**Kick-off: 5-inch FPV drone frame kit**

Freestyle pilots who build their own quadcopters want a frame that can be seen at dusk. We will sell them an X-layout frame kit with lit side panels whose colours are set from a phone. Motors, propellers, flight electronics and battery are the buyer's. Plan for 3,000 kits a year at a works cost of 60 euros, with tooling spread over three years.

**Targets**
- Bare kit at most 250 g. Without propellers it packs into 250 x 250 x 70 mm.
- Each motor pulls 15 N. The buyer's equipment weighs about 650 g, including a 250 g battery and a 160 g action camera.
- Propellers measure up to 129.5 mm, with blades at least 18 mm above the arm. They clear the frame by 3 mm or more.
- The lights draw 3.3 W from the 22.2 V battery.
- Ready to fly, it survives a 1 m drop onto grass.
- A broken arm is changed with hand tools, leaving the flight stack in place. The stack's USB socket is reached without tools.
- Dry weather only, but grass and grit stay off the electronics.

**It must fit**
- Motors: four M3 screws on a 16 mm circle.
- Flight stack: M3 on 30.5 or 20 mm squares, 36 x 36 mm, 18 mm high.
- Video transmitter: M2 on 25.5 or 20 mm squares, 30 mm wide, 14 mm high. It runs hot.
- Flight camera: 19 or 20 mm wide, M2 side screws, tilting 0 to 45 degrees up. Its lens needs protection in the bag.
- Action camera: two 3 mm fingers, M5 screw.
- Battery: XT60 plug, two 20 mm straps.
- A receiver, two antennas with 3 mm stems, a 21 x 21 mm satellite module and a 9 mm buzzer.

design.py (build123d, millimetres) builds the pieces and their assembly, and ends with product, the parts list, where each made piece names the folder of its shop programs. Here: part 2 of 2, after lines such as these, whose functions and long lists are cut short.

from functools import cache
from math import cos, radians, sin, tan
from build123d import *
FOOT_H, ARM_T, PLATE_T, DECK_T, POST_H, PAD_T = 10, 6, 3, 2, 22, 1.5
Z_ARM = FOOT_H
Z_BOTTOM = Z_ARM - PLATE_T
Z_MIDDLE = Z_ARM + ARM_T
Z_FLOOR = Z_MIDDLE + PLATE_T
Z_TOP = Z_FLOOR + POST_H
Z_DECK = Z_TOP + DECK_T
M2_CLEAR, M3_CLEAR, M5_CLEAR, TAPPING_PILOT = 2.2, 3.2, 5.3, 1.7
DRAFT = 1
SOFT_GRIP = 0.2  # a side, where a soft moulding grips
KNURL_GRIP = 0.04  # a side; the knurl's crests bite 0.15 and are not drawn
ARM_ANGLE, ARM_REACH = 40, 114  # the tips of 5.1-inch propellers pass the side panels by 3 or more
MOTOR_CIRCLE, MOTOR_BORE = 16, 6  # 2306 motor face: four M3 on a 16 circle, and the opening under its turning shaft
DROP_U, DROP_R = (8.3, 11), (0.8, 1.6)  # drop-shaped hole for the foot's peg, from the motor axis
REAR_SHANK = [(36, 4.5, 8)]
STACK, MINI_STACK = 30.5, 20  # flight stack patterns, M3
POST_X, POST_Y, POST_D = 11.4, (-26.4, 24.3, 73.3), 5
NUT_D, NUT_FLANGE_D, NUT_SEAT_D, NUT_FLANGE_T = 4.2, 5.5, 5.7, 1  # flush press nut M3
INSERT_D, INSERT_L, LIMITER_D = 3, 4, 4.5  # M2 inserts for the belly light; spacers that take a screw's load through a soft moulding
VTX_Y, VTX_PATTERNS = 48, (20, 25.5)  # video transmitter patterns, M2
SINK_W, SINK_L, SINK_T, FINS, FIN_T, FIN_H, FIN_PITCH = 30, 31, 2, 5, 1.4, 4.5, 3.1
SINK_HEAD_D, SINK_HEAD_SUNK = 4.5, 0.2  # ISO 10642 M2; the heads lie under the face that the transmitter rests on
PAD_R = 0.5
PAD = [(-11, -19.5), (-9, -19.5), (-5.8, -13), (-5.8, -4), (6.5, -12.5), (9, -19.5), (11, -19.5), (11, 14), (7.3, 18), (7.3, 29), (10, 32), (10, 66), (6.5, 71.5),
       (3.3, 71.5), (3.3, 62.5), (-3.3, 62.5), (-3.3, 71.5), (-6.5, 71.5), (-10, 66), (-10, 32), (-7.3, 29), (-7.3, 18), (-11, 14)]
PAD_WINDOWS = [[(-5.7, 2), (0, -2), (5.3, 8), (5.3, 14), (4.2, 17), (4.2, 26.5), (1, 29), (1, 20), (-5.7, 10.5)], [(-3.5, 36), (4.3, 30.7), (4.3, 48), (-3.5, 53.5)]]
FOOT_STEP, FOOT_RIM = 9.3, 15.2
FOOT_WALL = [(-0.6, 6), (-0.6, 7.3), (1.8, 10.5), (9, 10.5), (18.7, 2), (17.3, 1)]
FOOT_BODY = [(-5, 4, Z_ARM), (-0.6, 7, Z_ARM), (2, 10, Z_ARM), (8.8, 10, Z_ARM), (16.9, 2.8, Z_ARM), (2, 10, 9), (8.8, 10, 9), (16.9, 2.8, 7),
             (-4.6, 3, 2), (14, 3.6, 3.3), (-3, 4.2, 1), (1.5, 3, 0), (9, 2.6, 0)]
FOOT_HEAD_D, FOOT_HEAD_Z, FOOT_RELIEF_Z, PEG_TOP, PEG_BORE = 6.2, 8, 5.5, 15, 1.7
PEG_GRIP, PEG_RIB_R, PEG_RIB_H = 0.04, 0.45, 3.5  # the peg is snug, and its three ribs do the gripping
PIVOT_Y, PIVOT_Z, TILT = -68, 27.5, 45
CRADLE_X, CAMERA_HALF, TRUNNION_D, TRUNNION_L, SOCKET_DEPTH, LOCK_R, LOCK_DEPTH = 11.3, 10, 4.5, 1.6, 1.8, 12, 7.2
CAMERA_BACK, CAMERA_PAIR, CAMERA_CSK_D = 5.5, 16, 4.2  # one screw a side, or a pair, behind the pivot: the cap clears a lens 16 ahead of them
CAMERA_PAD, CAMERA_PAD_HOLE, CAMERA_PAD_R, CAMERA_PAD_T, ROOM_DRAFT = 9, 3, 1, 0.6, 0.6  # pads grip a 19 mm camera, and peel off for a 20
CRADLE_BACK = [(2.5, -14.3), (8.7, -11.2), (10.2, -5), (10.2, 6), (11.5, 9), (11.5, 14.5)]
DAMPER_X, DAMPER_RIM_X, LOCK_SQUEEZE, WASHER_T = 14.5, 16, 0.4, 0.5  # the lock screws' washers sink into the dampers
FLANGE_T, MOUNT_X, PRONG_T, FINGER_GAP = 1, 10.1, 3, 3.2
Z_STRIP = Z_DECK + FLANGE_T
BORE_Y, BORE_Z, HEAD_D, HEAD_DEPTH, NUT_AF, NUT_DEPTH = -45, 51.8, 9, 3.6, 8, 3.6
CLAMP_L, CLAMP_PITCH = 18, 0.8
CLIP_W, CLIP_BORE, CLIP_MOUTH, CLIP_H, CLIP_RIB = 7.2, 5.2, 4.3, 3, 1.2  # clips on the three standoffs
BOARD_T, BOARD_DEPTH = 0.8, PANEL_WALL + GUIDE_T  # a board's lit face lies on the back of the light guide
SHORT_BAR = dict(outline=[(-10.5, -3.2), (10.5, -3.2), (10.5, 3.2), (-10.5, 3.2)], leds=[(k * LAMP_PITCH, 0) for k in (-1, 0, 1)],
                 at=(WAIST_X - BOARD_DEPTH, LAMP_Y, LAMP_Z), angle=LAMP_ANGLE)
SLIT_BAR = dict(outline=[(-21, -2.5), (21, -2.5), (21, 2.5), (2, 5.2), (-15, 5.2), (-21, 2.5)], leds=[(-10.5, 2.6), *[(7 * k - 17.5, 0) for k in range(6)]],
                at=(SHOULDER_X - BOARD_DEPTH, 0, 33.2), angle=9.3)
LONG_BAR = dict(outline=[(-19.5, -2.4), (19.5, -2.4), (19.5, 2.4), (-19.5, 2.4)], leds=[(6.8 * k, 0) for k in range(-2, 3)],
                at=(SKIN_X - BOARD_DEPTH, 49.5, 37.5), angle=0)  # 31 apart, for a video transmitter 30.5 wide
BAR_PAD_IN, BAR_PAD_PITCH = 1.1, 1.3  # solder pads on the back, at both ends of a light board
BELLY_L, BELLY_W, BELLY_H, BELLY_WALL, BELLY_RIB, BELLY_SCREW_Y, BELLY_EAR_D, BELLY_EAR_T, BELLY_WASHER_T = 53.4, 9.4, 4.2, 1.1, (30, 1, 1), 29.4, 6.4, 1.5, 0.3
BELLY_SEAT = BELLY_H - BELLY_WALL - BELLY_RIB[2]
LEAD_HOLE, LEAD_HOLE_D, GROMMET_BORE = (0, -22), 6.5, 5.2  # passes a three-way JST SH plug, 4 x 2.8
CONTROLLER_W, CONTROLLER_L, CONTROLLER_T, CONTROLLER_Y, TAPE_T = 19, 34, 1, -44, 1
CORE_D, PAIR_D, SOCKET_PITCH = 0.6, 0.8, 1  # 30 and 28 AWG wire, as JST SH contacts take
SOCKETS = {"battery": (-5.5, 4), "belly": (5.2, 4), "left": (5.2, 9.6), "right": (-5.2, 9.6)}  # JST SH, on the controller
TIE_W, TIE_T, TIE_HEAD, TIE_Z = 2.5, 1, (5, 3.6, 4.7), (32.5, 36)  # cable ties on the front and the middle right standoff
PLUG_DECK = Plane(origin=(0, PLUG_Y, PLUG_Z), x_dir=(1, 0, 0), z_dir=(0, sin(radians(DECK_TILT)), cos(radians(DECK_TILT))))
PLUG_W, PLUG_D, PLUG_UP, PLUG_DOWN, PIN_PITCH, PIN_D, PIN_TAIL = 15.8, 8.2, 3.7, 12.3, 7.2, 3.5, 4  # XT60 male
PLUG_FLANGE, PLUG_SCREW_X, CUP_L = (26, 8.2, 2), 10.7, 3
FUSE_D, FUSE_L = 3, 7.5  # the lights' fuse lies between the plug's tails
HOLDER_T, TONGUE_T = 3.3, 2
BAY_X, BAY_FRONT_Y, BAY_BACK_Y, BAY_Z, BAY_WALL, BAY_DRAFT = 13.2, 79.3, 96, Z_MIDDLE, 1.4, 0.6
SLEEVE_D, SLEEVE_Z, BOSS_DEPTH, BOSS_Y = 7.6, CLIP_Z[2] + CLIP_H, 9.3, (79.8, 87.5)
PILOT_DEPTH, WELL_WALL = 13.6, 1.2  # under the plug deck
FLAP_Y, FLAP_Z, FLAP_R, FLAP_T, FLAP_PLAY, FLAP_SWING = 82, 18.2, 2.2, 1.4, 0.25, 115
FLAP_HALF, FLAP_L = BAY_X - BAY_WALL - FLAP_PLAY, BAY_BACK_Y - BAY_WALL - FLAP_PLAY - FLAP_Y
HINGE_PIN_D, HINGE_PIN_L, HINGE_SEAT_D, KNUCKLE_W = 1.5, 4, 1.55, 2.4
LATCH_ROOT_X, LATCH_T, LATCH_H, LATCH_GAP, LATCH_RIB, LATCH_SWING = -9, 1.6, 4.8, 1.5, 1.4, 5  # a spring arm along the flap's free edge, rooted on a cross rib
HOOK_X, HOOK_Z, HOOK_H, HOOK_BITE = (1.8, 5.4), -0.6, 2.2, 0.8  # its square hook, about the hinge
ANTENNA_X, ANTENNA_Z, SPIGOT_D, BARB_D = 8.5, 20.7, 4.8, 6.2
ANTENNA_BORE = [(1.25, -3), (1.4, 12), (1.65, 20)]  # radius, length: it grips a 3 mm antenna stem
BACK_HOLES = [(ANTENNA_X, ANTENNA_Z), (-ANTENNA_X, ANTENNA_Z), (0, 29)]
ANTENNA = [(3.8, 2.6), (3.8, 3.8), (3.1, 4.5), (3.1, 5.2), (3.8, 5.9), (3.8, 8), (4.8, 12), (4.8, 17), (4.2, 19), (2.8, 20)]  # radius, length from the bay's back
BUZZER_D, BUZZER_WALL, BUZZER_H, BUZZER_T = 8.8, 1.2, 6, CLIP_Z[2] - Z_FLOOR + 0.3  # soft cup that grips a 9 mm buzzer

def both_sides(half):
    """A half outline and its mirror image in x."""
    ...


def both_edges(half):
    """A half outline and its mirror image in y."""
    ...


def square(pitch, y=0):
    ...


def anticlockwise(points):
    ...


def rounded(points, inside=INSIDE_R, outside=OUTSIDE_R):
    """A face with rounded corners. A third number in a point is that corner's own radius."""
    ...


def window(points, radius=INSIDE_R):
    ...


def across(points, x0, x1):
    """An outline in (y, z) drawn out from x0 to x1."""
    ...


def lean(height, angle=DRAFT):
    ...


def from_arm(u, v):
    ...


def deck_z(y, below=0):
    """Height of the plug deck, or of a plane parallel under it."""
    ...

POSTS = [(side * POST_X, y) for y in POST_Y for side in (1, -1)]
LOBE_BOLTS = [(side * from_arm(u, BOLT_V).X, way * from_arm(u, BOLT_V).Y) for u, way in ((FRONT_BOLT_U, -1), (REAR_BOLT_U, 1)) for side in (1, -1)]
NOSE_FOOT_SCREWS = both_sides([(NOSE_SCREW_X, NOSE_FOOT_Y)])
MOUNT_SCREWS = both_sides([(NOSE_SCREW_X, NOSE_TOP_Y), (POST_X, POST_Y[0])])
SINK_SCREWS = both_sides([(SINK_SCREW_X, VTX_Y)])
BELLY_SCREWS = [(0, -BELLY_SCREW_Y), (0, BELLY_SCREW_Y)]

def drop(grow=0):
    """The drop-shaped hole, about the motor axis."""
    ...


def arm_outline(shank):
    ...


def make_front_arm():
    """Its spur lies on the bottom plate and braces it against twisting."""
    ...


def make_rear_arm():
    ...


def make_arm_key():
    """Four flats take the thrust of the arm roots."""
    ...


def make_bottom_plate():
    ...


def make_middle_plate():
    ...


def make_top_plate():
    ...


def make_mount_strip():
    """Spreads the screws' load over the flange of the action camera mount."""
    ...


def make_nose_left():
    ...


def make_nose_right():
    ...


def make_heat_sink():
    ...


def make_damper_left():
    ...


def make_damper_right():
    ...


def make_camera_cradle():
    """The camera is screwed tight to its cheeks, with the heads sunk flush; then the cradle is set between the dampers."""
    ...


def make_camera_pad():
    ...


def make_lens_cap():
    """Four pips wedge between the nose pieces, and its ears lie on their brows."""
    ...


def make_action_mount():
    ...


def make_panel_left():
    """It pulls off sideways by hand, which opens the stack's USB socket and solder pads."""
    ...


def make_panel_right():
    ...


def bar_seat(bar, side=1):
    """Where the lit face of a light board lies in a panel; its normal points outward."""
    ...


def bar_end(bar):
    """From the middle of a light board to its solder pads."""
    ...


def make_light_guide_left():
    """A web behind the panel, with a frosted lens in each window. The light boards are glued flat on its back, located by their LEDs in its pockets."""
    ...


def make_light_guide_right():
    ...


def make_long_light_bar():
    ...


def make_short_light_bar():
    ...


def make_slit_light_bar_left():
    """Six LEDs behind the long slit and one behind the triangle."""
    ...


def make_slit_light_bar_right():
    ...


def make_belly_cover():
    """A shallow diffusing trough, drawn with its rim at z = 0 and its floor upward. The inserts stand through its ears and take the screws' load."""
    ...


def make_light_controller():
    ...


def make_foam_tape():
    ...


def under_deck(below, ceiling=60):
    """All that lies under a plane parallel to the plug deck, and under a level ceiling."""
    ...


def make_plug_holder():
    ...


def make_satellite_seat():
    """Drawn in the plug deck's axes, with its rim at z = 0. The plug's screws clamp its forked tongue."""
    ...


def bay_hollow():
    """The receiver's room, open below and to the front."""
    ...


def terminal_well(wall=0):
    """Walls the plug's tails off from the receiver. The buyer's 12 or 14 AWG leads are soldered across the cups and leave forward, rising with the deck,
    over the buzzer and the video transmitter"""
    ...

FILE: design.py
def hook_window():
    """The opening in the bay's back wall whose sill holds the flap's hook."""
    with BuildPart() as opening:
        with Locations((sum(HOOK_X) / 2, BAY_BACK_Y, FLAP_Z + HOOK_Z - 0.1)):
            Box(HOOK_X[1] - HOOK_X[0] + 2 * FLAP_PLAY, 2 * (BAY_WALL + 0.5), HOOK_H + FLAP_PLAY, align=(Align.CENTER, Align.CENTER, Align.MIN))
    return opening.part


def make_receiver_bay():
    roof = HOLDER_T + TONGUE_T
    with BuildPart() as bosses:  # under the plug's screws
        for side in (1, -1):
            ConvexPolyhedron([(side * x, y + way * d, deck_z(y, depth)) for depth, d in ((roof + 0.5, 0), (roof + BOSS_DEPTH, lean(BOSS_DEPTH)))
                              for x in (PLUG_W / 2 + 0.5 + d, BAY_X - 0.7) for y, way in zip(BOSS_Y, (1, -1))])
    with BuildPart() as piece:
        with BuildSketch(Plane.XY.offset(BAY_Z)):
            Polygon(anticlockwise(both_sides([(BAY_X, BAY_FRONT_Y), (BAY_X, BAY_BACK_Y)])))
        extrude(amount=30, taper=BAY_DRAFT)
        with BuildSketch(Plane.XY.offset(SLEEVE_Z)):  # webs to the sleeves
            with Locations(*both_sides([(BAY_X - BAY_WALL / 2 - 0.2, POST_Y[2] + 2)])):
                Rectangle(BAY_WALL + 0.2, BAY_FRONT_Y - POST_Y[2], align=(Align.CENTER, Align.MIN))
        extrude(amount=Z_TOP - SLEEVE_Z, taper=BAY_DRAFT)
        add(bay_hollow(), mode=Mode.SUBTRACT)
        add(bosses.part)
        add(terminal_well(WELL_WALL))
        for side in (1, -1):  # ribs that the shut flap lies against
            with Locations((side * (BAY_X - BAY_WALL), BAY_BACK_Y - 4.5, 0)):
                ConvexPolyhedron([(side * x, way * (0.5 + d), z) for z, d in ((BAY_Z + FLAP_T, 0), (Z_TOP, lean(24, BAY_DRAFT))) for way in (1, -1) for x in (-1.3 - 2 * d, 0.3)])
        add(under_deck(roof, Z_TOP), mode=Mode.INTERSECT)
        with Locations(*[(*p, SLEEVE_Z) for p in POSTS[4:]]):
            up = (Align.CENTER, Align.CENTER, Align.MIN)
            Cone(SLEEVE_D / 2 + 0.2, SLEEVE_D / 2, Z_TOP - SLEEVE_Z, align=up)
            Cone(CLIP_BORE / 2, CLIP_BORE / 2 + 0.2, Z_TOP - SLEEVE_Z, align=up, mode=Mode.SUBTRACT)
        add(terminal_well(), mode=Mode.SUBTRACT)
        with BuildSketch(PLUG_DECK):
            with GridLocations(2 * PLUG_SCREW_X, 0, 2, 1):
                Circle(TAPPING_PILOT / 2)
        extrude(amount=-PILOT_DEPTH, mode=Mode.SUBTRACT)
        with BuildSketch(Plane.YZ):  # the flap's hinge
            with Locations((FLAP_Y, FLAP_Z)):
                Circle(HINGE_PIN_D / 2 + 0.1)
        extrude(amount=BAY_X, both=True, mode=Mode.SUBTRACT)
        add(hook_window(), mode=Mode.SUBTRACT)
        radius, socket = ANTENNA[0]
        with BuildSketch(Plane.XZ.offset(-BAY_BACK_Y - socket)):  # sockets of the antenna seats
            with Locations(*BACK_HOLES[:2]):
                Circle(radius)
        extrude(amount=socket + 0.5, taper=-DRAFT)
        with BuildSketch(Plane.XZ.offset(-BAY_BACK_Y - socket)):  # the third hole is for the satellite module's lead
            with Locations(*BACK_HOLES):
                Circle(SPIGOT_D / 2)
        extrude(amount=socket + 2, mode=Mode.SUBTRACT)
    return piece.part


def make_receiver_flap():
    """Drawn about its hinge. A fingernail pushes the spring arm forward to free the hook."""
    leaf, arm_y = FLAP_T - FLAP_R, FLAP_L - LATCH_T
    with BuildPart() as piece:
        with BuildSketch(Plane.YZ):
            Circle(FLAP_R)
            Polygon((0, -FLAP_R), (FLAP_L, -FLAP_R), (FLAP_L, leaf), (5, leaf), (1, 1.8))
        extrude(amount=FLAP_HALF, both=True)
        with BuildSketch(Plane.XY.offset(leaf)):
            Rectangle(2 * (FLAP_HALF - KNUCKLE_W), 40)
        extrude(amount=5, taper=-DRAFT, mode=Mode.SUBTRACT)
        with Locations((LATCH_ROOT_X, arm_y - LATCH_GAP, -FLAP_R)):  # the slot round the arm
            Box(HOOK_X[1] + LATCH_GAP - LATCH_ROOT_X, LATCH_GAP + LATCH_T, FLAP_T, align=Align.MIN, mode=Mode.SUBTRACT)
        with BuildSketch(Plane.XY.offset(leaf)):
            with Locations((-FLAP_HALF, arm_y - LATCH_GAP - LATCH_RIB)):  # the cross rib, the root and the arm
                Rectangle(2 * FLAP_HALF, LATCH_RIB, align=Align.MIN)
                Rectangle(LATCH_ROOT_X + FLAP_HALF, LATCH_RIB + LATCH_GAP, align=Align.MIN)
            with Locations((-FLAP_HALF, arm_y)):
                Rectangle(HOOK_X[1] + FLAP_HALF, LATCH_T, align=Align.MIN)
        extrude(amount=-LATCH_H, taper=DRAFT / 2)
        tip = FLAP_L + FLAP_PLAY + HOOK_BITE
        add(across([(arm_y, leaf), (FLAP_L, leaf), (FLAP_L, HOOK_Z), (tip, HOOK_Z), (tip, HOOK_Z + 0.4), (FLAP_L, HOOK_Z + HOOK_H), (arm_y + 0.1, HOOK_Z + HOOK_H)], *HOOK_X))
        with BuildSketch(Plane.YZ):  # the hinge pins are bonded in
            Circle(HINGE_SEAT_D / 2)
        extrude(amount=FLAP_HALF, both=True, mode=Mode.SUBTRACT)
    return piece.part


def make_antenna_seat():
    """A soft sleeve whose barbed spigot snaps into a socket at the back of the receiver bay."""
    grip, end = BAY_WALL + 0.1, ANTENNA_BORE[0][1]
    with BuildPart() as piece:
        with BuildSketch(Plane.XZ):
            Polygon((SPIGOT_D / 2 - 0.2, end), (BARB_D / 2, -grip), (SPIGOT_D / 2, -grip), (SPIGOT_D / 2, ANTENNA[0][1]), *ANTENNA, *reversed(ANTENNA_BORE))
        revolve(axis=Axis.Z)
    return piece.part


def make_buzzer_holder():
    """Its strap is squeezed on the rear standoffs, and keeps the panels' clips and the bay tight under the top plate."""
    outer = BUZZER_D / 2 + BUZZER_WALL
    with BuildPart() as piece:
        with BuildSketch():
            SlotCenterToCenter(2 * POST_X, CLIP_W)
            with GridLocations(2 * POST_X, 0, 2, 1):
                Circle(CLIP_BORE / 2, mode=Mode.SUBTRACT)
        extrude(amount=BUZZER_T)
        with BuildSketch(Plane.XZ):
            Polygon((0, 0), (outer + lean(BUZZER_H), 0), (outer, BUZZER_H), (0, BUZZER_H))
        revolve(axis=Axis.Z)
        with Locations((0, 0, BUZZER_WALL)):
            Cone(BUZZER_D / 2 - lean(BUZZER_H), BUZZER_D / 2, BUZZER_H, align=(Align.CENTER, Align.CENTER, Align.MIN), mode=Mode.SUBTRACT)
        Hole(1.5)  # sound port
    return piece.part


# ---------------------------------------------------------------- Feet and pad
def make_foot():
    """Drawn about the motor axis. It wraps the arm's tip, and its peg is tight in the drop-shaped hole; in flight two motor screws hold it too."""
    with BuildPart() as piece:
        with BuildSketch(Plane.XY.offset(FOOT_STEP)):
            Polygon(anticlockwise(both_edges(FOOT_WALL)))
        extrude(amount=FOOT_RIM - FOOT_STEP, taper=DRAFT)
        ConvexPolyhedron(both_edges(FOOT_BODY))
        extrude(Pos(-ARM_REACH, 0, Z_ARM) * arm_outline(REAR_SHANK), ARM_T, mode=Mode.SUBTRACT)
        extrude(Pos(0, 0, Z_ARM) * drop(PEG_GRIP), PEG_TOP - Z_ARM)
        chamfer(piece.edges(Select.LAST).filter_by_position(Axis.Z, PEG_TOP - 0.01, PEG_TOP + 0.01), 0.3)
        with Locations((DROP_U[1], 0, Z_ARM)):  # crush ribs
            with PolarLocations(DROP_R[1] + SOFT_GRIP - PEG_RIB_R, 3, -90, 270):
                Cylinder(PEG_RIB_R, PEG_RIB_H, align=(Align.CENTER, Align.CENTER, Align.MIN))
                with Locations((0, 0, PEG_RIB_H)):
                    Cone(PEG_RIB_R, PEG_RIB_R - 1.5 * SOFT_GRIP, 1, align=(Align.CENTER, Align.CENTER, Align.MIN))
        with Locations((DROP_U[1], 0, PEG_TOP)):
            Hole(PEG_BORE / 2, PEG_TOP - FOOT_RELIEF_Z)
        with Locations((0, 0, FOOT_RELIEF_Z)):  # room for the motor's shaft end
            Cone(MOTOR_BORE / 2, MOTOR_BORE / 2 + 0.2, Z_ARM - FOOT_RELIEF_Z, align=(Align.CENTER, Align.CENTER, Align.MIN), mode=Mode.SUBTRACT)
        with PolarLocations(MOTOR_CIRCLE / 2, 2, -45, 180):  # the two outer motor screws pass through it, and clamp on limiters
            Cone(FOOT_HEAD_D / 2 + 0.15, FOOT_HEAD_D / 2, FOOT_HEAD_Z, align=(Align.CENTER, Align.CENTER, Align.MIN), mode=Mode.SUBTRACT)
            Cylinder((LIMITER_D - SOFT_GRIP) / 2, 2 * Z_ARM, mode=Mode.SUBTRACT)
        with PolarLocations(MOTOR_CIRCLE / 2, 2, 135, 180):  # the heads of the two inner ones seat on the arm
            Cone(FOOT_HEAD_D / 2 + 0.2, FOOT_HEAD_D / 2, Z_ARM, align=(Align.CENTER, Align.CENTER, Align.MIN), mode=Mode.SUBTRACT)
    return piece.part


def make_battery_pad():
    with BuildPart() as piece:
        with BuildSketch():
            add(window(PAD, PAD_R))
            for corners in PAD_WINDOWS:
                add(window(corners, PAD_R), mode=Mode.SUBTRACT)
        extrude(amount=PAD_T)
    return piece.part


# ---------------------------------------------------------------- Bought parts
def screw(d, length, head, key, top):
    """A screw from the (radius, z) of its head. Without a key size it has a cross recess."""
    with BuildPart() as piece:
        with BuildSketch(Plane.XZ):
            Polygon((0, -length), (0.38 * d, -length), (d / 2, 0.12 * d - length), *head, (0, top))
        revolve(axis=Axis.Z)
        with BuildSketch(Plane.XY.offset(top)):
            if key:
                RegularPolygon(key / 2, 6, major_radius=False)
            else:
                Rectangle(d, 0.5)
                Rectangle(0.5, d)
        extrude(amount=-0.38 * d, mode=Mode.SUBTRACT)
    return piece.part


def make_button_screw(length):  # ISO 7380 M3
    return screw(3, length, [(1.5, 0), (2.85, 0), (2.85, 0.25), (2.6, 0.66), (2, 1.25), (1.3, 1.65)], 2, 1.65)


def make_deck_screw():  # ISO 10642 M3 x 8
    return screw(3, 8, [(1.5, -1.86), (3.36, 0)], 2, 0)


def make_sink_screw():  # ISO 10642 M2 x 8
    return screw(2, 8, [(1, 1 - SINK_HEAD_D / 2), (SINK_HEAD_D / 2, 0)], 1.3, 0)


def make_cap_screw(length):  # ISO 4762 M2
    return screw(2, length, [(1, 0), (1.9, 0), (1.9, 1.8), (1.75, 2)], 1.5, 2)


def make_tapping_screw(length):  # 2.2, pan head
    return screw(2.2, length, [(1.1, 0), (2.1, 0), (2.1, 1.06), (1.4, 1.83)], 0, 1.83)


def make_clamp_screw():  # DIN 7984 M5
    return screw(5, CLAMP_L, [(2.5, 0), (4.25, 0), (4.25, 3.1), (3.85, 3.5)], 3, 3.5)


def make_nut(d, flats, height):
    with BuildPart() as piece:
        with BuildSketch():
            RegularPolygon(flats / 2, 6, major_radius=False)
            Circle(d / 2, mode=Mode.SUBTRACT)
        extrude(amount=height)
    return piece.part


def make_press_nut():
    with BuildPart() as piece:
        with BuildSketch(Plane.XZ):
            Polygon((1.5, 0), (NUT_FLANGE_D / 2, 0), (NUT_FLANGE_D / 2, -NUT_FLANGE_T), (NUT_D / 2 + KNURL_GRIP, -NUT_FLANGE_T), (NUT_D / 2 + KNURL_GRIP, 0.4 - PLATE_T), (NUT_D / 2 - 0.3, 0.1 - PLATE_T), (1.5, 0.1 - PLATE_T))
        revolve(axis=Axis.Z)
    return piece.part


def make_sleeve(outside, bore, height):
    with BuildPart() as piece:
        Cylinder(outside / 2, height, align=(Align.CENTER, Align.CENTER, Align.MIN))
        Hole(bore / 2)
    return piece.part


def make_grommet():
    """Keeps the belly light's lead off the plate's edge; the underside of its flange is z = 0."""
    shank, bore = LEAD_HOLE_D / 2 + SOFT_GRIP, GROMMET_BORE / 2
    with BuildPart() as piece:
        with BuildSketch(Plane.XZ):
            Polygon((bore, -PLATE_T), (shank - 0.3, -PLATE_T), (shank, 0.5 - PLATE_T), (shank, 0), (shank + 0.8, 0), (shank + 0.8, 0.8), (bore + 0.35, 0.8), (bore, 0.3))
        revolve(axis=Axis.Z)
    return piece.part


def make_rod(d, length):
    with BuildPart() as piece:
        Cylinder(d / 2, length, align=(Align.CENTER, Align.CENTER, Align.MIN))
        chamfer(piece.edges().filter_by(GeomType.CIRCLE), d / 10)
    return piece.part


def make_cable_tie():
    """Drawn about a standoff, with the battery pair on its +x side and the head toward +y."""
    with BuildPart() as piece:
        with BuildSketch(Plane.XY.offset(-TIE_W / 2)):
            with Locations((PAIR_D, 0)):
                SlotCenterToCenter(2 * PAIR_D, POST_D + 2 * TIE_T)
                SlotCenterToCenter(2 * PAIR_D, POST_D, mode=Mode.SUBTRACT)
        extrude(amount=TIE_W)
        with Locations((-0.6, POST_D / 2, 0)):
            Box(*TIE_HEAD, align=(Align.CENTER, Align.MIN, Align.CENTER))
    return piece.part


def make_standoff():
    with BuildPart() as piece:
        Cylinder(POST_D / 2, POST_H, align=(Align.CENTER, Align.CENTER, Align.MIN))
        chamfer(piece.edges().filter_by(GeomType.CIRCLE), 0.3)
        Hole(1.5)
    return piece.part


def make_battery_plug():
    """Flanged XT60 male; the top of its flange is z = 0."""
    body = both_edges([(-PLUG_W / 2, PLUG_D / 2), (PLUG_W / 2 - 2.5, PLUG_D / 2), (PLUG_W / 2, PLUG_D / 2 - 2.5)])
    with BuildPart() as piece:
        extrude(Pos(0, 0, -PLUG_DOWN) * rounded(body), PLUG_DOWN + PLUG_UP)
        with BuildSketch():
            RectangleRounded(*PLUG_FLANGE[:2], 2.5)
            with GridLocations(2 * PLUG_SCREW_X, 0, 2, 1):
                Circle(1.25, mode=Mode.SUBTRACT)
        extrude(amount=-PLUG_FLANGE[2])
        with BuildSketch(Plane.XY.offset(PLUG_UP)):
            Polygon(anticlockwise(body))
            offset(amount=-0.8)
        extrude(amount=-8, mode=Mode.SUBTRACT)
        with GridLocations(PIN_PITCH, 0, 2, 1):
            Hole(PIN_D / 2)
    return piece.part


def make_plug_pin():
    """Its solder cup is open to the front."""
    end = -PLUG_DOWN - PIN_TAIL
    with BuildPart() as piece:
        with BuildSketch(Plane.XZ):
            Polygon((0, end + CUP_L), (PIN_D / 2 - 0.4, end + CUP_L), (PIN_D / 2 - 0.4, end), (PIN_D / 2, end), (PIN_D / 2, PLUG_UP - 0.9), (PIN_D / 2 - 0.6, PLUG_UP - 0.3), (0, PLUG_UP - 0.3))
        revolve(axis=Axis.Z)
        with Locations((0, 0, end)):
            Box(PIN_D, PIN_D, CUP_L, align=(Align.CENTER, Align.MAX, Align.MIN), mode=Mode.SUBTRACT)
    return piece.part


if __name__ == "__main__":
    FLIP = Rot(180, 0, 0)
    swing = Rot(0, 0, ARM_ANGLE)
    deck = PLUG_DECK.location
    belly = Pos(0, 0, Z_BOTTOM) * Rot(0, 0, 90) * FLIP
    lit_face = Pos(0, 0, -BOARD_T)
    pads = [Rot(0, 0, a) * Pos(ARM_REACH, 0, 0) for a in (-ARM_ANGLE, 180 + ARM_ANGLE, ARM_ANGLE, 180 - ARM_ANGLE)]
    front_arm, rear_arm, strip, foot, antenna = make_front_arm(), make_rear_arm(), make_mount_strip(), make_foot(), make_antenna_seat()
    long_bar, short_bar, standoff, press_nut, pin = make_long_light_bar(), make_short_light_bar(), make_standoff(), make_press_nut(), make_plug_pin()
    m3x8, m3x10, m3x12, m3x30 = [make_button_screw(length) for length in (8, 10, 12, 30)]
    deck_screw, lock_screw, plug_screw, m2x4 = make_deck_screw(), make_tapping_screw(9.5), make_tapping_screw(13), make_cap_screw(4)
    sink_screw, sink_nut = make_sink_screw(), make_nut(2, 4, 1.6)
    insert, limiter, washer = make_sleeve(INSERT_D + 2 * KNURL_GRIP, 2, INSERT_L), make_sleeve(LIMITER_D, M3_CLEAR, FLANGE_T), make_sleeve(5, 2.7, WASHER_T)
    foot_limiter, belly_washer = make_sleeve(LIMITER_D, M3_CLEAR, Z_ARM - FOOT_HEAD_Z), make_sleeve(5, M2_CLEAR, BELLY_WASHER_T)
    camera_pad, hinge_pin, tie = make_camera_pad(), make_rod(HINGE_PIN_D, HINGE_PIN_L), make_cable_tie()
    cheek_x = CAMERA_HALF + lean(CRADLE_BACK[-1][0] - CAMERA_BACK, ROOM_DRAFT)
    ties = [Pos(-POST_X, y, z) for y, z in zip(POST_Y, TIE_Z)]
    fuse_seat = Plane(deck * Pos(0, FUSE_L / 2, -PLUG_DOWN - FUSE_D / 2) * Rot(90, 0, 0))
    locks = [Pos(side * (DAMPER_X - LOCK_SQUEEZE), PIVOT_Y, PIVOT_Z - LOCK_R) * Rot(0, side * 90, 0) for side in (1, -1)]

    assembly = Compound(children=[
        Pos(0, 0, Z_BOTTOM) * make_bottom_plate(),  # Bottom plate-1
        Pos(0, 0, Z_MIDDLE) * make_middle_plate(),  # Middle plate-1
        Pos(0, 0, Z_TOP) * make_top_plate(),  # Top plate-1
        Pos(0, 0, Z_ARM) * make_arm_key(),  # Arm key-1
        Pos(0, 0, Z_MIDDLE) * FLIP * swing * front_arm,  # Front arm-1
        Pos(0, 0, Z_ARM) * Rot(0, 0, 180) * swing * front_arm,  # Front arm-2
        Pos(0, 0, Z_ARM) * swing * rear_arm,  # Rear arm-1
        Pos(0, 0, Z_MIDDLE) * Rot(0, 180, 0) * swing * rear_arm,  # Rear arm-2
        *[pad * foot for pad in pads],  # Foot
        *[pad * Rot(0, 0, a) * Pos(MOTOR_CIRCLE / 2, 0, FOOT_HEAD_Z) * foot_limiter for pad in pads for a in (-45, 45)],  # Foot limiter
        *[Pos(*p, Z_FLOOR) * press_nut for p in LOBE_BOLTS + square(STACK)],  # Press nut
        *[Pos(*p, Z_BOTTOM) * FLIP * m3x12 for p in LOBE_BOLTS],  # Arm screw
        *[Pos(*p, Z_BOTTOM) * FLIP * m3x30 for p in square(STACK)],  # Stack screw
        *[Pos(*p, Z_FLOOR) * standoff for p in POSTS],  # Standoff
        *[Pos(*p, Z_MIDDLE) * FLIP * m3x8 for p in POSTS],  # Standoff screw
        Pos(0, VTX_Y, Z_FLOOR) * make_heat_sink(),  # Heat sink-1
        *[Pos(*p, Z_FLOOR + SINK_T - SINK_HEAD_SUNK) * sink_screw for p in SINK_SCREWS],  # Heat sink screw
        *[Pos(*p, Z_MIDDLE) * FLIP * sink_nut for p in SINK_SCREWS],  # Heat sink nut
        make_nose_left(),  # Nose left-1
        make_nose_right(),  # Nose right-1
        *[Pos(*p, Z_BOTTOM) * FLIP * m3x8 for p in NOSE_FOOT_SCREWS],  # Nose screw
        make_damper_left(),  # Damper left-1
        make_damper_right(),  # Damper right-1
        Pos(0, PIVOT_Y, PIVOT_Z) * make_camera_cradle(),  # Camera cradle-1
        *[Pos(side * cheek_x, PIVOT_Y + CAMERA_BACK, PIVOT_Z) * Rot(0, 0, side * ROOM_DRAFT) * Rot(0, -side * 90, 0) * camera_pad for side in (1, -1)],  # Camera pad
        *[lock * washer for lock in locks],  # Tilt washer
        *[lock * Pos(0, 0, WASHER_T) * lock_screw for lock in locks],  # Tilt lock screw
        make_lens_cap(),  # Lens cap-1
        make_action_mount(),  # Action mount-1
        *[Pos(*p, Z_DECK) * limiter for p in MOUNT_SCREWS],  # Limiter
        Pos(0, 0, Z_STRIP) * strip,  # Mount strip-1
        Pos(0, 0, Z_STRIP + DECK_T) * Rot(0, 180, 0) * strip,  # Mount strip-2
        *[Pos(*p, Z_STRIP + DECK_T) * m3x10 for p in MOUNT_SCREWS],  # Mount screw
        Pos(MOUNT_X - HEAD_DEPTH, BORE_Y, BORE_Z) * Rot(0, 90, 0) * make_clamp_screw(),  # Clamp screw-1
        Pos(NUT_DEPTH - MOUNT_X, BORE_Y, BORE_Z) * Rot(0, -90, 0) * Rot(0, 0, 90) * make_nut(5, NUT_AF, 4.7),  # Clamp nut-1
        *[Pos(*p, Z_DECK) * deck_screw for p in POSTS[2:]],  # Deck screw
        Pos(0, 0, Z_DECK) * make_battery_pad(),  # Battery pad-1
        make_panel_left(),  # Panel left-1
        make_panel_right(),  # Panel right-1
        make_light_guide_left(),  # Light guide left-1
        make_light_guide_right(),  # Light guide right-1
        *[bar_seat(LONG_BAR, side).location * lit_face * long_bar for side in (1, -1)],  # Long light bar
        *[bar_seat(SHORT_BAR, side).location * lit_face * short_bar for side in (1, -1)],  # Short light bar
        bar_seat(SLIT_BAR).location * lit_face * make_slit_light_bar_left(),  # Slit light bar left-1
        bar_seat(SLIT_BAR, -1).location * lit_face * make_slit_light_bar_right(),  # Slit light bar right-1
        belly * make_belly_cover(),  # Belly cover-1
        belly * Pos(0, 0, BELLY_SEAT) * lit_face * long_bar,  # Long light bar-3
        *[Pos(*p, Z_BOTTOM - BELLY_EAR_T) * FLIP * belly_washer for p in BELLY_SCREWS],  # Belly washer
        *[Pos(*p, Z_BOTTOM - BELLY_EAR_T - BELLY_WASHER_T) * FLIP * m2x4 for p in BELLY_SCREWS],  # Belly screw
        *[Pos(*p, Z_BOTTOM - BELLY_EAR_T) * insert for p in BELLY_SCREWS],  # Belly insert
        Pos(*LEAD_HOLE, Z_ARM) * make_grommet(),  # Grommet-1
        Pos(0, CONTROLLER_Y, Z_ARM) * make_foam_tape(),  # Foam tape-1
        Pos(0, CONTROLLER_Y, Z_ARM + TAPE_T) * make_light_controller(),  # Light controller-1
        Pos(0, POST_Y[2], Z_FLOOR) * make_buzzer_holder(),  # Buzzer holder-1
        make_receiver_bay(),  # Receiver bay-1
        Pos(0, FLAP_Y, FLAP_Z) * make_receiver_flap(),  # Receiver flap-1
        *[Pos(side * (FLAP_HALF - KNUCKLE_W), FLAP_Y, FLAP_Z) * Rot(0, side * 90, 0) * hinge_pin for side in (1, -1)],  # Hinge pin
        *[Pos(side * ANTENNA_X, BAY_BACK_Y, ANTENNA_Z) * Rot(-90, 0, 0) * antenna for side in (1, -1)],  # Antenna seat
        deck * Pos(0, 0, -HOLDER_T) * make_satellite_seat(),  # Satellite seat-1
        make_plug_holder(),  # Plug holder-1
        deck * make_battery_plug(),  # Battery plug-1
        *[deck * Pos(side * PIN_PITCH / 2, 0, 0) * pin for side in (1, -1)],  # Plug pin
        *[deck * Pos(side * PLUG_SCREW_X, 0, 0) * plug_screw for side in (1, -1)],  # Plug screw
        fuse_seat.location * make_rod(FUSE_D, FUSE_L),  # Fuse-1
        ties[0] * FLIP * tie,  # Cable tie-1
        ties[1] * tie,  # Cable tie-2
    ])

    def made(name, material, finish):
        return {name: {"folder": name.lower().replace(" ", "_"), "material": material, "finish": finish}}

    def copies(name, count):
        return [f"{name}-{n}" for n in range(1, count + 1)]

    def thread(d, pitch, z0, z1, male=False):
        return [{"male": male, "d": d, "pitch": pitch, "from": [0, 0, z0], "to": [0, 0, z1]}]

    CARBON, PHENOLIC = "carbon fibre laminate", "phenolic laminate"
    pieces = {}
    for names, material, finish in (
        (("Bottom plate", "Middle plate", "Front arm", "Rear arm"), CARBON, "#2e2d2f plastic"),
        (("Top plate", "Arm key", "Mount strip"), PHENOLIC, "#2e2d2f plastic"),
        (("Nose left", "Nose right"), "aluminium 7075-T6", "aluminium"),
        (("Heat sink",), "aluminium 6063-T6", "#1d1d1f anodised"),
        (("Panel left", "Panel right", "Camera cradle", "Plug holder", "Receiver bay", "Receiver flap", "Satellite seat"), "ABS", "#29292b plastic"),
        (("Foot", "Lens cap", "Action mount", "Antenna seat", "Buzzer holder"), "TPU", "#29292b plastic"),
        (("Light guide left", "Light guide right", "Belly cover"), "PC", "white plastic"),
        (("Damper left", "Damper right"), "silicone", "black rubber"),
        (("Battery pad", "Camera pad"), "rubber", "#333335 rubber"),
        (("Foam tape",), "foam", "grey foam"),
        (("Long light bar", "Short light bar", "Slit light bar left", "Slit light bar right", "Light controller"), "FR4", "black plastic"),
    ):
        for name in names:
            pieces |= made(name, material, finish)
    PLUG = "XT60 male flanged battery plug, 60 A"

    pieces |= {
        "Arm screw": {"bought": "ISO7380 M3x12"},
        "Stack screw": {"bought": "ISO7380 M3x30"},
        "Mount screw": {"bought": "ISO7380 M3x10", "finish": "stainless steel"},
        "Standoff screw": {"bought": "ISO7380 M3x8"},
        "Nose screw": {"bought": "ISO7380 M3x8"},
        "Deck screw": {"bought": "ISO10642 M3x8", "finish": "stainless steel"},
        "Heat sink screw": {"bought": "ISO10642 M2x8"},
        "Heat sink nut": {"bought": "ISO4032 M2", "finish": "blackened steel"},
        "Belly screw": {"bought": "ISO4762 M2x4"},
        "Belly insert": {"bought": "knurled press-in insert M2 x 4, for a 3 mm hole", "material": "brass", "finish": "brass", "threads": thread(2, 0.4, 0, INSERT_L)},
        "Belly washer": {"bought": "ISO7089 M2"},
        "Hinge pin": {"bought": "ISO2338 1.5x4"},
        "Fuse": {"bought": "axial fuse 0.5 A fast, 125 V DC, in heat-shrink sleeve", "material": "epoxy", "finish": "black rubber", "grams": 0.3},
        "Cable tie": {"bought": "cable tie 2.5 x 100, nylon, 80 N", "material": "pa66", "finish": "black plastic", "grams": 0.1, "flexible": True},
        "Foot limiter": {"bought": "plain spacer 3.2 x 4.5 x 2", "material": "aluminium", "finish": "aluminium"},
        "Grommet": {"bought": "push-in sleeve grommet for a 6.5 mm hole", "material": "silicone", "finish": "black rubber"},
        "Limiter": {"bought": "plain spacer 3.2 x 4.5 x 1", "material": "aluminium", "finish": "aluminium"},
        "Tilt washer": {"bought": "small washer ISO 7092 M2.5, 2.7 x 5 x 0.5", "material": "steel", "finish": "blackened steel"},
        "Tilt lock screw": {"bought": "TAPPING 2.2x9.5", "finish": "blackened steel"},
        "Plug screw": {"bought": "TAPPING 2.2x13", "finish": "blackened steel"},
        "Clamp nut": {"bought": "ISO4032 M5"},
        "Clamp screw": {"bought": f"low head socket screw DIN 7984, M5 x {CLAMP_L}", "material": "steel", "finish": "blackened steel", "threads": thread(5, CLAMP_PITCH, 0, -CLAMP_L, True)},
        "Press nut": {"bought": "knurled flush press nut M3 for 3 mm sheet", "material": "steel", "finish": "blackened steel", "threads": thread(3, 0.5, 0, 0.1 - PLATE_T)},
        "Standoff": {"bought": "aluminium round spacer M3 x 22, threaded, outside 5", "material": "aluminium", "finish": "aluminium", "grams": 0.8, "threads": thread(3, 0.5, 0, POST_H)},
        "Battery plug": {"bought": PLUG, "material": "PA6", "finish": "black plastic", "grams": 2},
        "Plug pin": {"bought": PLUG, "material": "brass", "finish": "gold", "grams": 1.2},
    }

    UP, DOWN, AHEAD, BEHIND = [0, 0, 1], [0, 0, -1], [0, -1, 0], [0, 1, 0]
    OFF_DECK = list(PLUG_DECK.z_dir)

    def put(names, way, travel):
        return {"put": [names] if isinstance(names, str) else names, "from": way, "travel": travel}

    def panel_steps(hand, n, inward):
        return {"group": f"{hand} side", "steps": [
            {"put": [f"Panel {hand}-1"]}, put(f"Light guide {hand}-1", inward, 15),
            put([f"Long light bar-{n}", f"Short light bar-{n}", f"Slit light bar {hand}-1"], inward, 15)]}

    def lead(d, finish, *way):
        return {"d": d, "finish": finish, "through": [["frame", list(point), list(heading)] for point, heading in way]}

    def socket(name, dx=0):
        return SOCKETS[name][0] + dx, CONTROLLER_Y + SOCKETS[name][1], Z_ARM + TAPE_T + CONTROLLER_T

    def tail_of(side, y):
        return PLUG_DECK.from_local_coords((side * PIN_PITCH / 2, y, -PLUG_DOWN - FUSE_D / 2))

    def battery_pair():
        """Plus goes through the fuse. Both cores dip through the ties on the right standoffs, below the straps and beside the main leads."""
        x, rising, dipping = POST_D / 2 + PAIR_D - POST_X, -PLUG_DECK.y_dir, (0, -0.35, -0.95)
        link = lead(CORE_D, "red rubber", (tail_of(-1, PIN_D / 2), -rising), (fuse_seat.origin, rising))
        starts = ((-1, "red rubber", fuse_seat.origin + fuse_seat.z_dir * FUSE_L), (1, "black rubber", tail_of(1, 0)))
        way = [((-6.8, 66, 37), AHEAD), ((x, 43, 38.3), AHEAD), ((x, 28, 39), AHEAD), ((x, POST_Y[1], TIE_Z[1]), dipping), ((x, 20.5, 33), AHEAD), ((x, 12, 35), AHEAD),
               ((x, -22.5, 36), AHEAD), ((x, POST_Y[0], TIE_Z[0]), dipping)]
        return [link, *[lead(PAIR_D, finish, (start, rising), *[(Vector(point) + (k * PAIR_D / 2, 0, 0), heading) for point, heading in way],
                             (socket("battery", k * SOCKET_PITCH / 2), DOWN)) for k, finish, start in starts]]

    def three_cores(*way):
        """5 V, data and ground side by side. Each station is a point, a heading and the step from core to core."""
        return [lead(CORE_D, finish, *[(Vector(point) + Vector(step) * k, heading) for point, heading, step in way])
                for k, finish in ((-1, "red rubber"), (0, "white rubber"), (1, "black rubber"))]

    def from_socket(name):
        return [(socket(name), UP, (SOCKET_PITCH, 0, 0)), ((*socket(name)[:2], 16.5), UP, (SOCKET_PITCH, 0, 0))]

    def on_bar(bar, seat, end, heading=None):
        """A station on the solder pads at the back of a light board."""
        return seat.from_local_coords((end * bar_end(bar), 0, -BOARD_T - CORE_D / 2 - 0.1)), heading or seat.x_dir, seat.y_dir * BAR_PAD_PITCH

    def side_leads(hand, side):
        """The first has a loop of slack for taking the panel off. The links between the boards keep clear of the stack's screws."""
        short, slit, long = [(bar, bar_seat(bar, side)) for bar in (SHORT_BAR, SLIT_BAR, LONG_BAR)]
        flat, loop = (0, 0, side * CORE_D), (CORE_D, 0, 0)
        return [*three_cores(*from_socket(hand), ((side * 3.5, -44, 30), AHEAD, loop), ((side * 8, -51, 22), DOWN, loop), ((side * 13.5, -45, 17.5), (side * 0.5, 0.85, 0), flat), on_bar(*short, -1)),
                *three_cores(on_bar(*short, 1, (0, 0.8, -0.6)), ((side * 16.2, -23, 30.7), (side * 0.5, 0.8, -0.35), flat), on_bar(*slit, -1, (side * 0.5, 0.85, 0))),
                *three_cores(on_bar(*slit, 1), on_bar(*long, -1))]

    def belly_lead():
        seat, flat = Plane(belly * Pos(0, 0, BELLY_SEAT)), (CORE_D, 0, 0)
        return three_cores(*from_socket("belly"), ((1, -36.5, 20), (-0.5, 0.8, -0.3), flat), ((0, -30, 14.8), BEHIND, flat), ((*LEAD_HOLE, Z_ARM), DOWN, flat), on_bar(LONG_BAR, seat, -1))

    product = {
        "name": "5-inch FPV drone frame",
        "yearly": 3000,
        "pieces": pieces,
        "bodies": {"frame": ["Middle plate-1"], "cradle": ["Camera cradle-1", *copies("Camera pad", 2), *copies("Tilt lock screw", 2), *copies("Tilt washer", 2)],
                   "cap": ["Lens cap-1"], "flap": ["Receiver flap-1", *copies("Hinge pin", 2)], "clamp": ["Clamp screw-1"]},
        # Metal threads get medium thread locker, but for the camera clamp's and the belly screws, where it would craze the cover.
        "joins": [
            *[[nut, "Middle plate-1", "press"] for nut in copies("Press nut", 8)],
            *[[part, "Bottom plate-1", "press"] for part in (*copies("Belly insert", 2), "Grommet-1")],
            *[[f, a, "press"] for f, a in zip(copies("Foot", 4), copies("Front arm", 2) + copies("Rear arm", 2))],
            *[[f"Damper {hand}-1", f"Nose {hand}-1", "press"] for hand in ("left", "right")],
            *[[f"Light guide {hand}-1", f"Panel {hand}-1", "glue"] for hand in ("left", "right")],
            *[[f"{size} light bar-{n}", f"Light guide {hand}-1", "glue"] for size in ("Long", "Short") for n, hand in ((1, "left"), (2, "right"))],
            *[[f"Slit light bar {hand}-1", f"Light guide {hand}-1", "glue"] for hand in ("left", "right")],
            *[[f"Panel {('left', 'right')[k % 2]}-1", post, "snap"] for k, post in enumerate(copies("Standoff", 6))],
            *[[limiter, f"Foot-{k // 2 + 1}", "press"] for k, limiter in enumerate(copies("Foot limiter", 8))],
            *[[pad, "Camera cradle-1", "glue"] for pad in copies("Camera pad", 2)],
            *[[pin, "Receiver flap-1", "glue"] for pin in copies("Hinge pin", 2)],
            ["Fuse-1", "Battery plug-1", "glue"],
            *[[seat, "Receiver bay-1", "snap"] for seat in copies("Antenna seat", 2)],
            ["Clamp nut-1", "Action mount-1", "press"],
            ["Long light bar-3", "Belly cover-1", "glue"],
            ["Foam tape-1", "Bottom plate-1", "glue"],
            ["Light controller-1", "Foam tape-1", "glue"],
            ["Battery pad-1", "Top plate-1", "glue"],
        ],
        # The kit is sold without motors or propellers, so it has no drives.
        "joints": [
            {"name": "lens cap", "type": "slide", "on": "frame", "moves": "cap", "at": [0, PIVOT_Y, PIVOT_Z], "axis": AHEAD, "range": [0, 40], "loose": True},
            {"name": "camera tilt", "type": "hinge", "on": "frame", "moves": "cradle", "at": [0, PIVOT_Y, PIVOT_Z], "axis": [-1, 0, 0], "range": [0, TILT],
             "holds_by": ["Tilt washer-1", "Damper left-1"]},
            {"name": "receiver flap", "type": "hinge", "on": "frame", "moves": "flap", "at": [0, FLAP_Y, FLAP_Z], "axis": [-1, 0, 0], "range": [0, FLAP_SWING],
             "holds_by": ["Receiver flap-1", "Receiver bay-1"], "after": {"flap latch": LATCH_SWING}},
            {"name": "camera clamp", "type": "screw", "on": "frame", "moves": "clamp", "at": [0, BORE_Y, BORE_Z], "axis": [1, 0, 0], "pitch": CLAMP_PITCH, "range": [0, 2250], "comes_out": True},
        ],
        "limbs": [{"name": "flap latch", "of": "Receiver flap-1", "box": [[LATCH_ROOT_X, FLAP_L - LATCH_T - 0.2, -FLAP_R - LATCH_H], [HOOK_X[1] + 0.2, FLAP_L + 2, 3]],
                   "at": [LATCH_ROOT_X, FLAP_Y + FLAP_L - LATCH_T / 2, FLAP_Z - FLAP_R], "axis": DOWN, "range": [0, LATCH_SWING]}],
        "stops": [
            {"joint": "camera tilt", "at": 0, "between": ["Tilt lock screw-1", "Damper left-1"]},
            {"joint": "camera tilt", "at": TILT, "between": ["Tilt lock screw-1", "Damper left-1"]},
            {"joint": "receiver flap", "at": 0, "between": ["Receiver flap-1", "Receiver bay-1"]},
            {"joint": "receiver flap", "at": FLAP_SWING, "between": ["Receiver flap-1", "Middle plate-1"]},
        ],
        "tools": [{"on": "Action mount-1", "at": [0, BORE_Y, BORE_Z], "payload_kg": 0.16}],
        # Battery rail: 6 cells, 22.2 V, from the XT60 (60 A, for the buyer's speed controller). A 0.5 A fuse on the plug guards the 28 AWG pair,
        # which takes 0.15 A to the light controller (0.3 A from a flat 4-cell pack); there a 4.7 ohm resistor and a 26 V suppressor take the plug-in surge and the motors' braking spikes.
        # 5 V rail: the controller's 2 A step-down converter, 0.55 A at full white. 3.3 V rail: its regulator, 10 mA for the Bluetooth module.
        # Three-core leads (5 V, 5 V data from a buffer, ground) run to the belly bar, and on each side to the short, the slit and the long bar in turn.
        # The leads' JST SH plugs and the dab of silicone that relieves each solder joint are not drawn
        # The lights have no switch, and there is no stop button: pulling the battery's plug cuts everything.
        "cables": [*battery_pair(), *side_leads("left", 1), *side_leads("right", -1), *belly_lead()],
        "order": [
            {"put": ["Bottom plate-1"]},
            put(copies("Belly insert", 2), DOWN, 10), put("Grommet-1", UP, 10),
            {"group": "belly light", "steps": [{"put": ["Belly cover-1"]}, put("Long light bar-3", UP, 10)]},
            put("@belly light", DOWN, 10), put(copies("Belly washer", 2), DOWN, 10), put(copies("Belly screw", 2), DOWN, 15),
            put("Foam tape-1", UP, 10), put("Light controller-1", UP, 10),
            put("Arm key-1", UP, 15),
            *[put(name, UP, 15) for name in copies("Front arm", 2) + copies("Rear arm", 2)],
            {"group": "floor", "steps": [
                {"put": ["Middle plate-1"]}, put(copies("Press nut", 8), UP, 10), put("Heat sink-1", UP, 15),
                put(copies("Heat sink screw", 2), UP, 15), put(copies("Heat sink nut", 2), DOWN, 10),
                put(copies("Standoff", 6), UP, 10), put(copies("Standoff screw", 6), DOWN, 15)]},
            put("@floor", UP, 20), put(copies("Arm screw", 4), DOWN, 20), put(copies("Stack screw", 4), DOWN, 40),
            put("Buzzer holder-1", UP, 30),
            panel_steps("left", 1, [-1, 0, 0]), {"put": ["@left side"], "path": [[15, 0, 0], [0, 0, 40]]},
            panel_steps("right", 2, [1, 0, 0]), {"put": ["@right side"], "path": [[-15, 0, 0], [0, 0, 40]]},
            # The tail is built with its plug, fuse and pair. All leads are tied and plugged in while the top and the nose are still open.
            {"group": "plug", "steps": [{"put": ["Battery plug-1", *copies("Plug pin", 2)]}, put("Fuse-1", list(-PLUG_DECK.z_dir), 10)]},
            {"group": "tail", "steps": [
                {"put": ["Receiver bay-1"]}, put(copies("Antenna seat", 2), BEHIND, 10), put("Receiver flap-1", DOWN, 10), put("Hinge pin-1", [1, 0, 0], 10), put("Hinge pin-2", [-1, 0, 0], 10),
                put("Satellite seat-1", UP, 20), put("Plug holder-1", UP, 20), put("@plug", OFF_DECK, 25), put(copies("Plug screw", 2), OFF_DECK, 20)]},
            put("@tail", UP, 35), {"put": copies("Cable tie", 2), "in_place": "tied"},
            {"put": ["Top plate-1"], "path": [[0, -7, 0], [0, 0, 15]]}, put(copies("Deck screw", 4), UP, 15),
            {"group": "left cheek", "steps": [{"put": ["Nose left-1"]}, put("Damper left-1", [-1, 0, 0], 10)]},
            {"group": "right cheek", "steps": [{"put": ["Nose right-1"]}, put("Damper right-1", [1, 0, 0], 10)]},
            {"group": "nose", "steps": [
                {"put": ["Camera cradle-1"]}, put("Camera pad-1", [-1, 0, 0], 5), put("Camera pad-2", [1, 0, 0], 5), put("@left cheek", [1, 0, 0], 10), put("@right cheek", [-1, 0, 0], 10),
                *[put(f"{name}-{n}", [side, 0, 0], 15) for n, side in ((1, 1), (2, -1)) for name in ("Tilt washer", "Tilt lock screw")]]},
            put("@nose", AHEAD, 45), put(copies("Nose screw", 2), DOWN, 15),
            put("Action mount-1", UP, 15), put(copies("Limiter", 4), UP, 20), put(copies("Mount strip", 2), UP, 20),
            put("Clamp nut-1", [-1, 0, 0], 10), put("Clamp screw-1", [1, 0, 0], 25), put(copies("Mount screw", 4), UP, 25),
            put("Battery pad-1", UP, 20), put(copies("Foot", 4), DOWN, 15), put(copies("Foot limiter", 8), DOWN, 15), put("Lens cap-1", AHEAD, 30),
        ],
        "show": [
            {"light": True, "seconds": 1},
            {"move": {"lens cap": 40, "flap latch": LATCH_SWING}, "seconds": 1},
            {"move": {"camera tilt": TILT, "receiver flap": 90, "camera clamp": 900}, "seconds": 1.5},
            {"move": {"camera tilt": 0, "receiver flap": 0, "camera clamp": 0}, "seconds": 1.5},
            {"move": {"lens cap": 0, "flap latch": 0}, "seconds": 1},
        ],
        "carries": [{"on": ["Battery pad-1"], "newtons": 17}, {"on": ["Action mount-1"], "newtons": 11}],  # a 250 g battery and a 160 g camera at full thrust, seven times gravity
        "spec": {
            "grams": 230, "volts": 22.2, "watts": 3.3,  # 35 LEDs at full white, with the converter's and the resistor's losses
            "mates": [["Middle plate-1", f"holes {STACK}"], ["Middle plate-1", f"holes {MINI_STACK}"], ["Front arm-1", f"PCD {MOTOR_CIRCLE}"], ["Rear arm-1", f"PCD {MOTOR_CIRCLE}"]],
            "loads": [{"on": name, "newtons": 15, "way": UP, "at": [from_arm(ARM_REACH, 0).X, way * from_arm(ARM_REACH, 0).Y, Z_MIDDLE]}  # one motor's full thrust
                      for name, way in (("Front arm-1", -1), ("Rear arm-1", 1))],
        },
    }
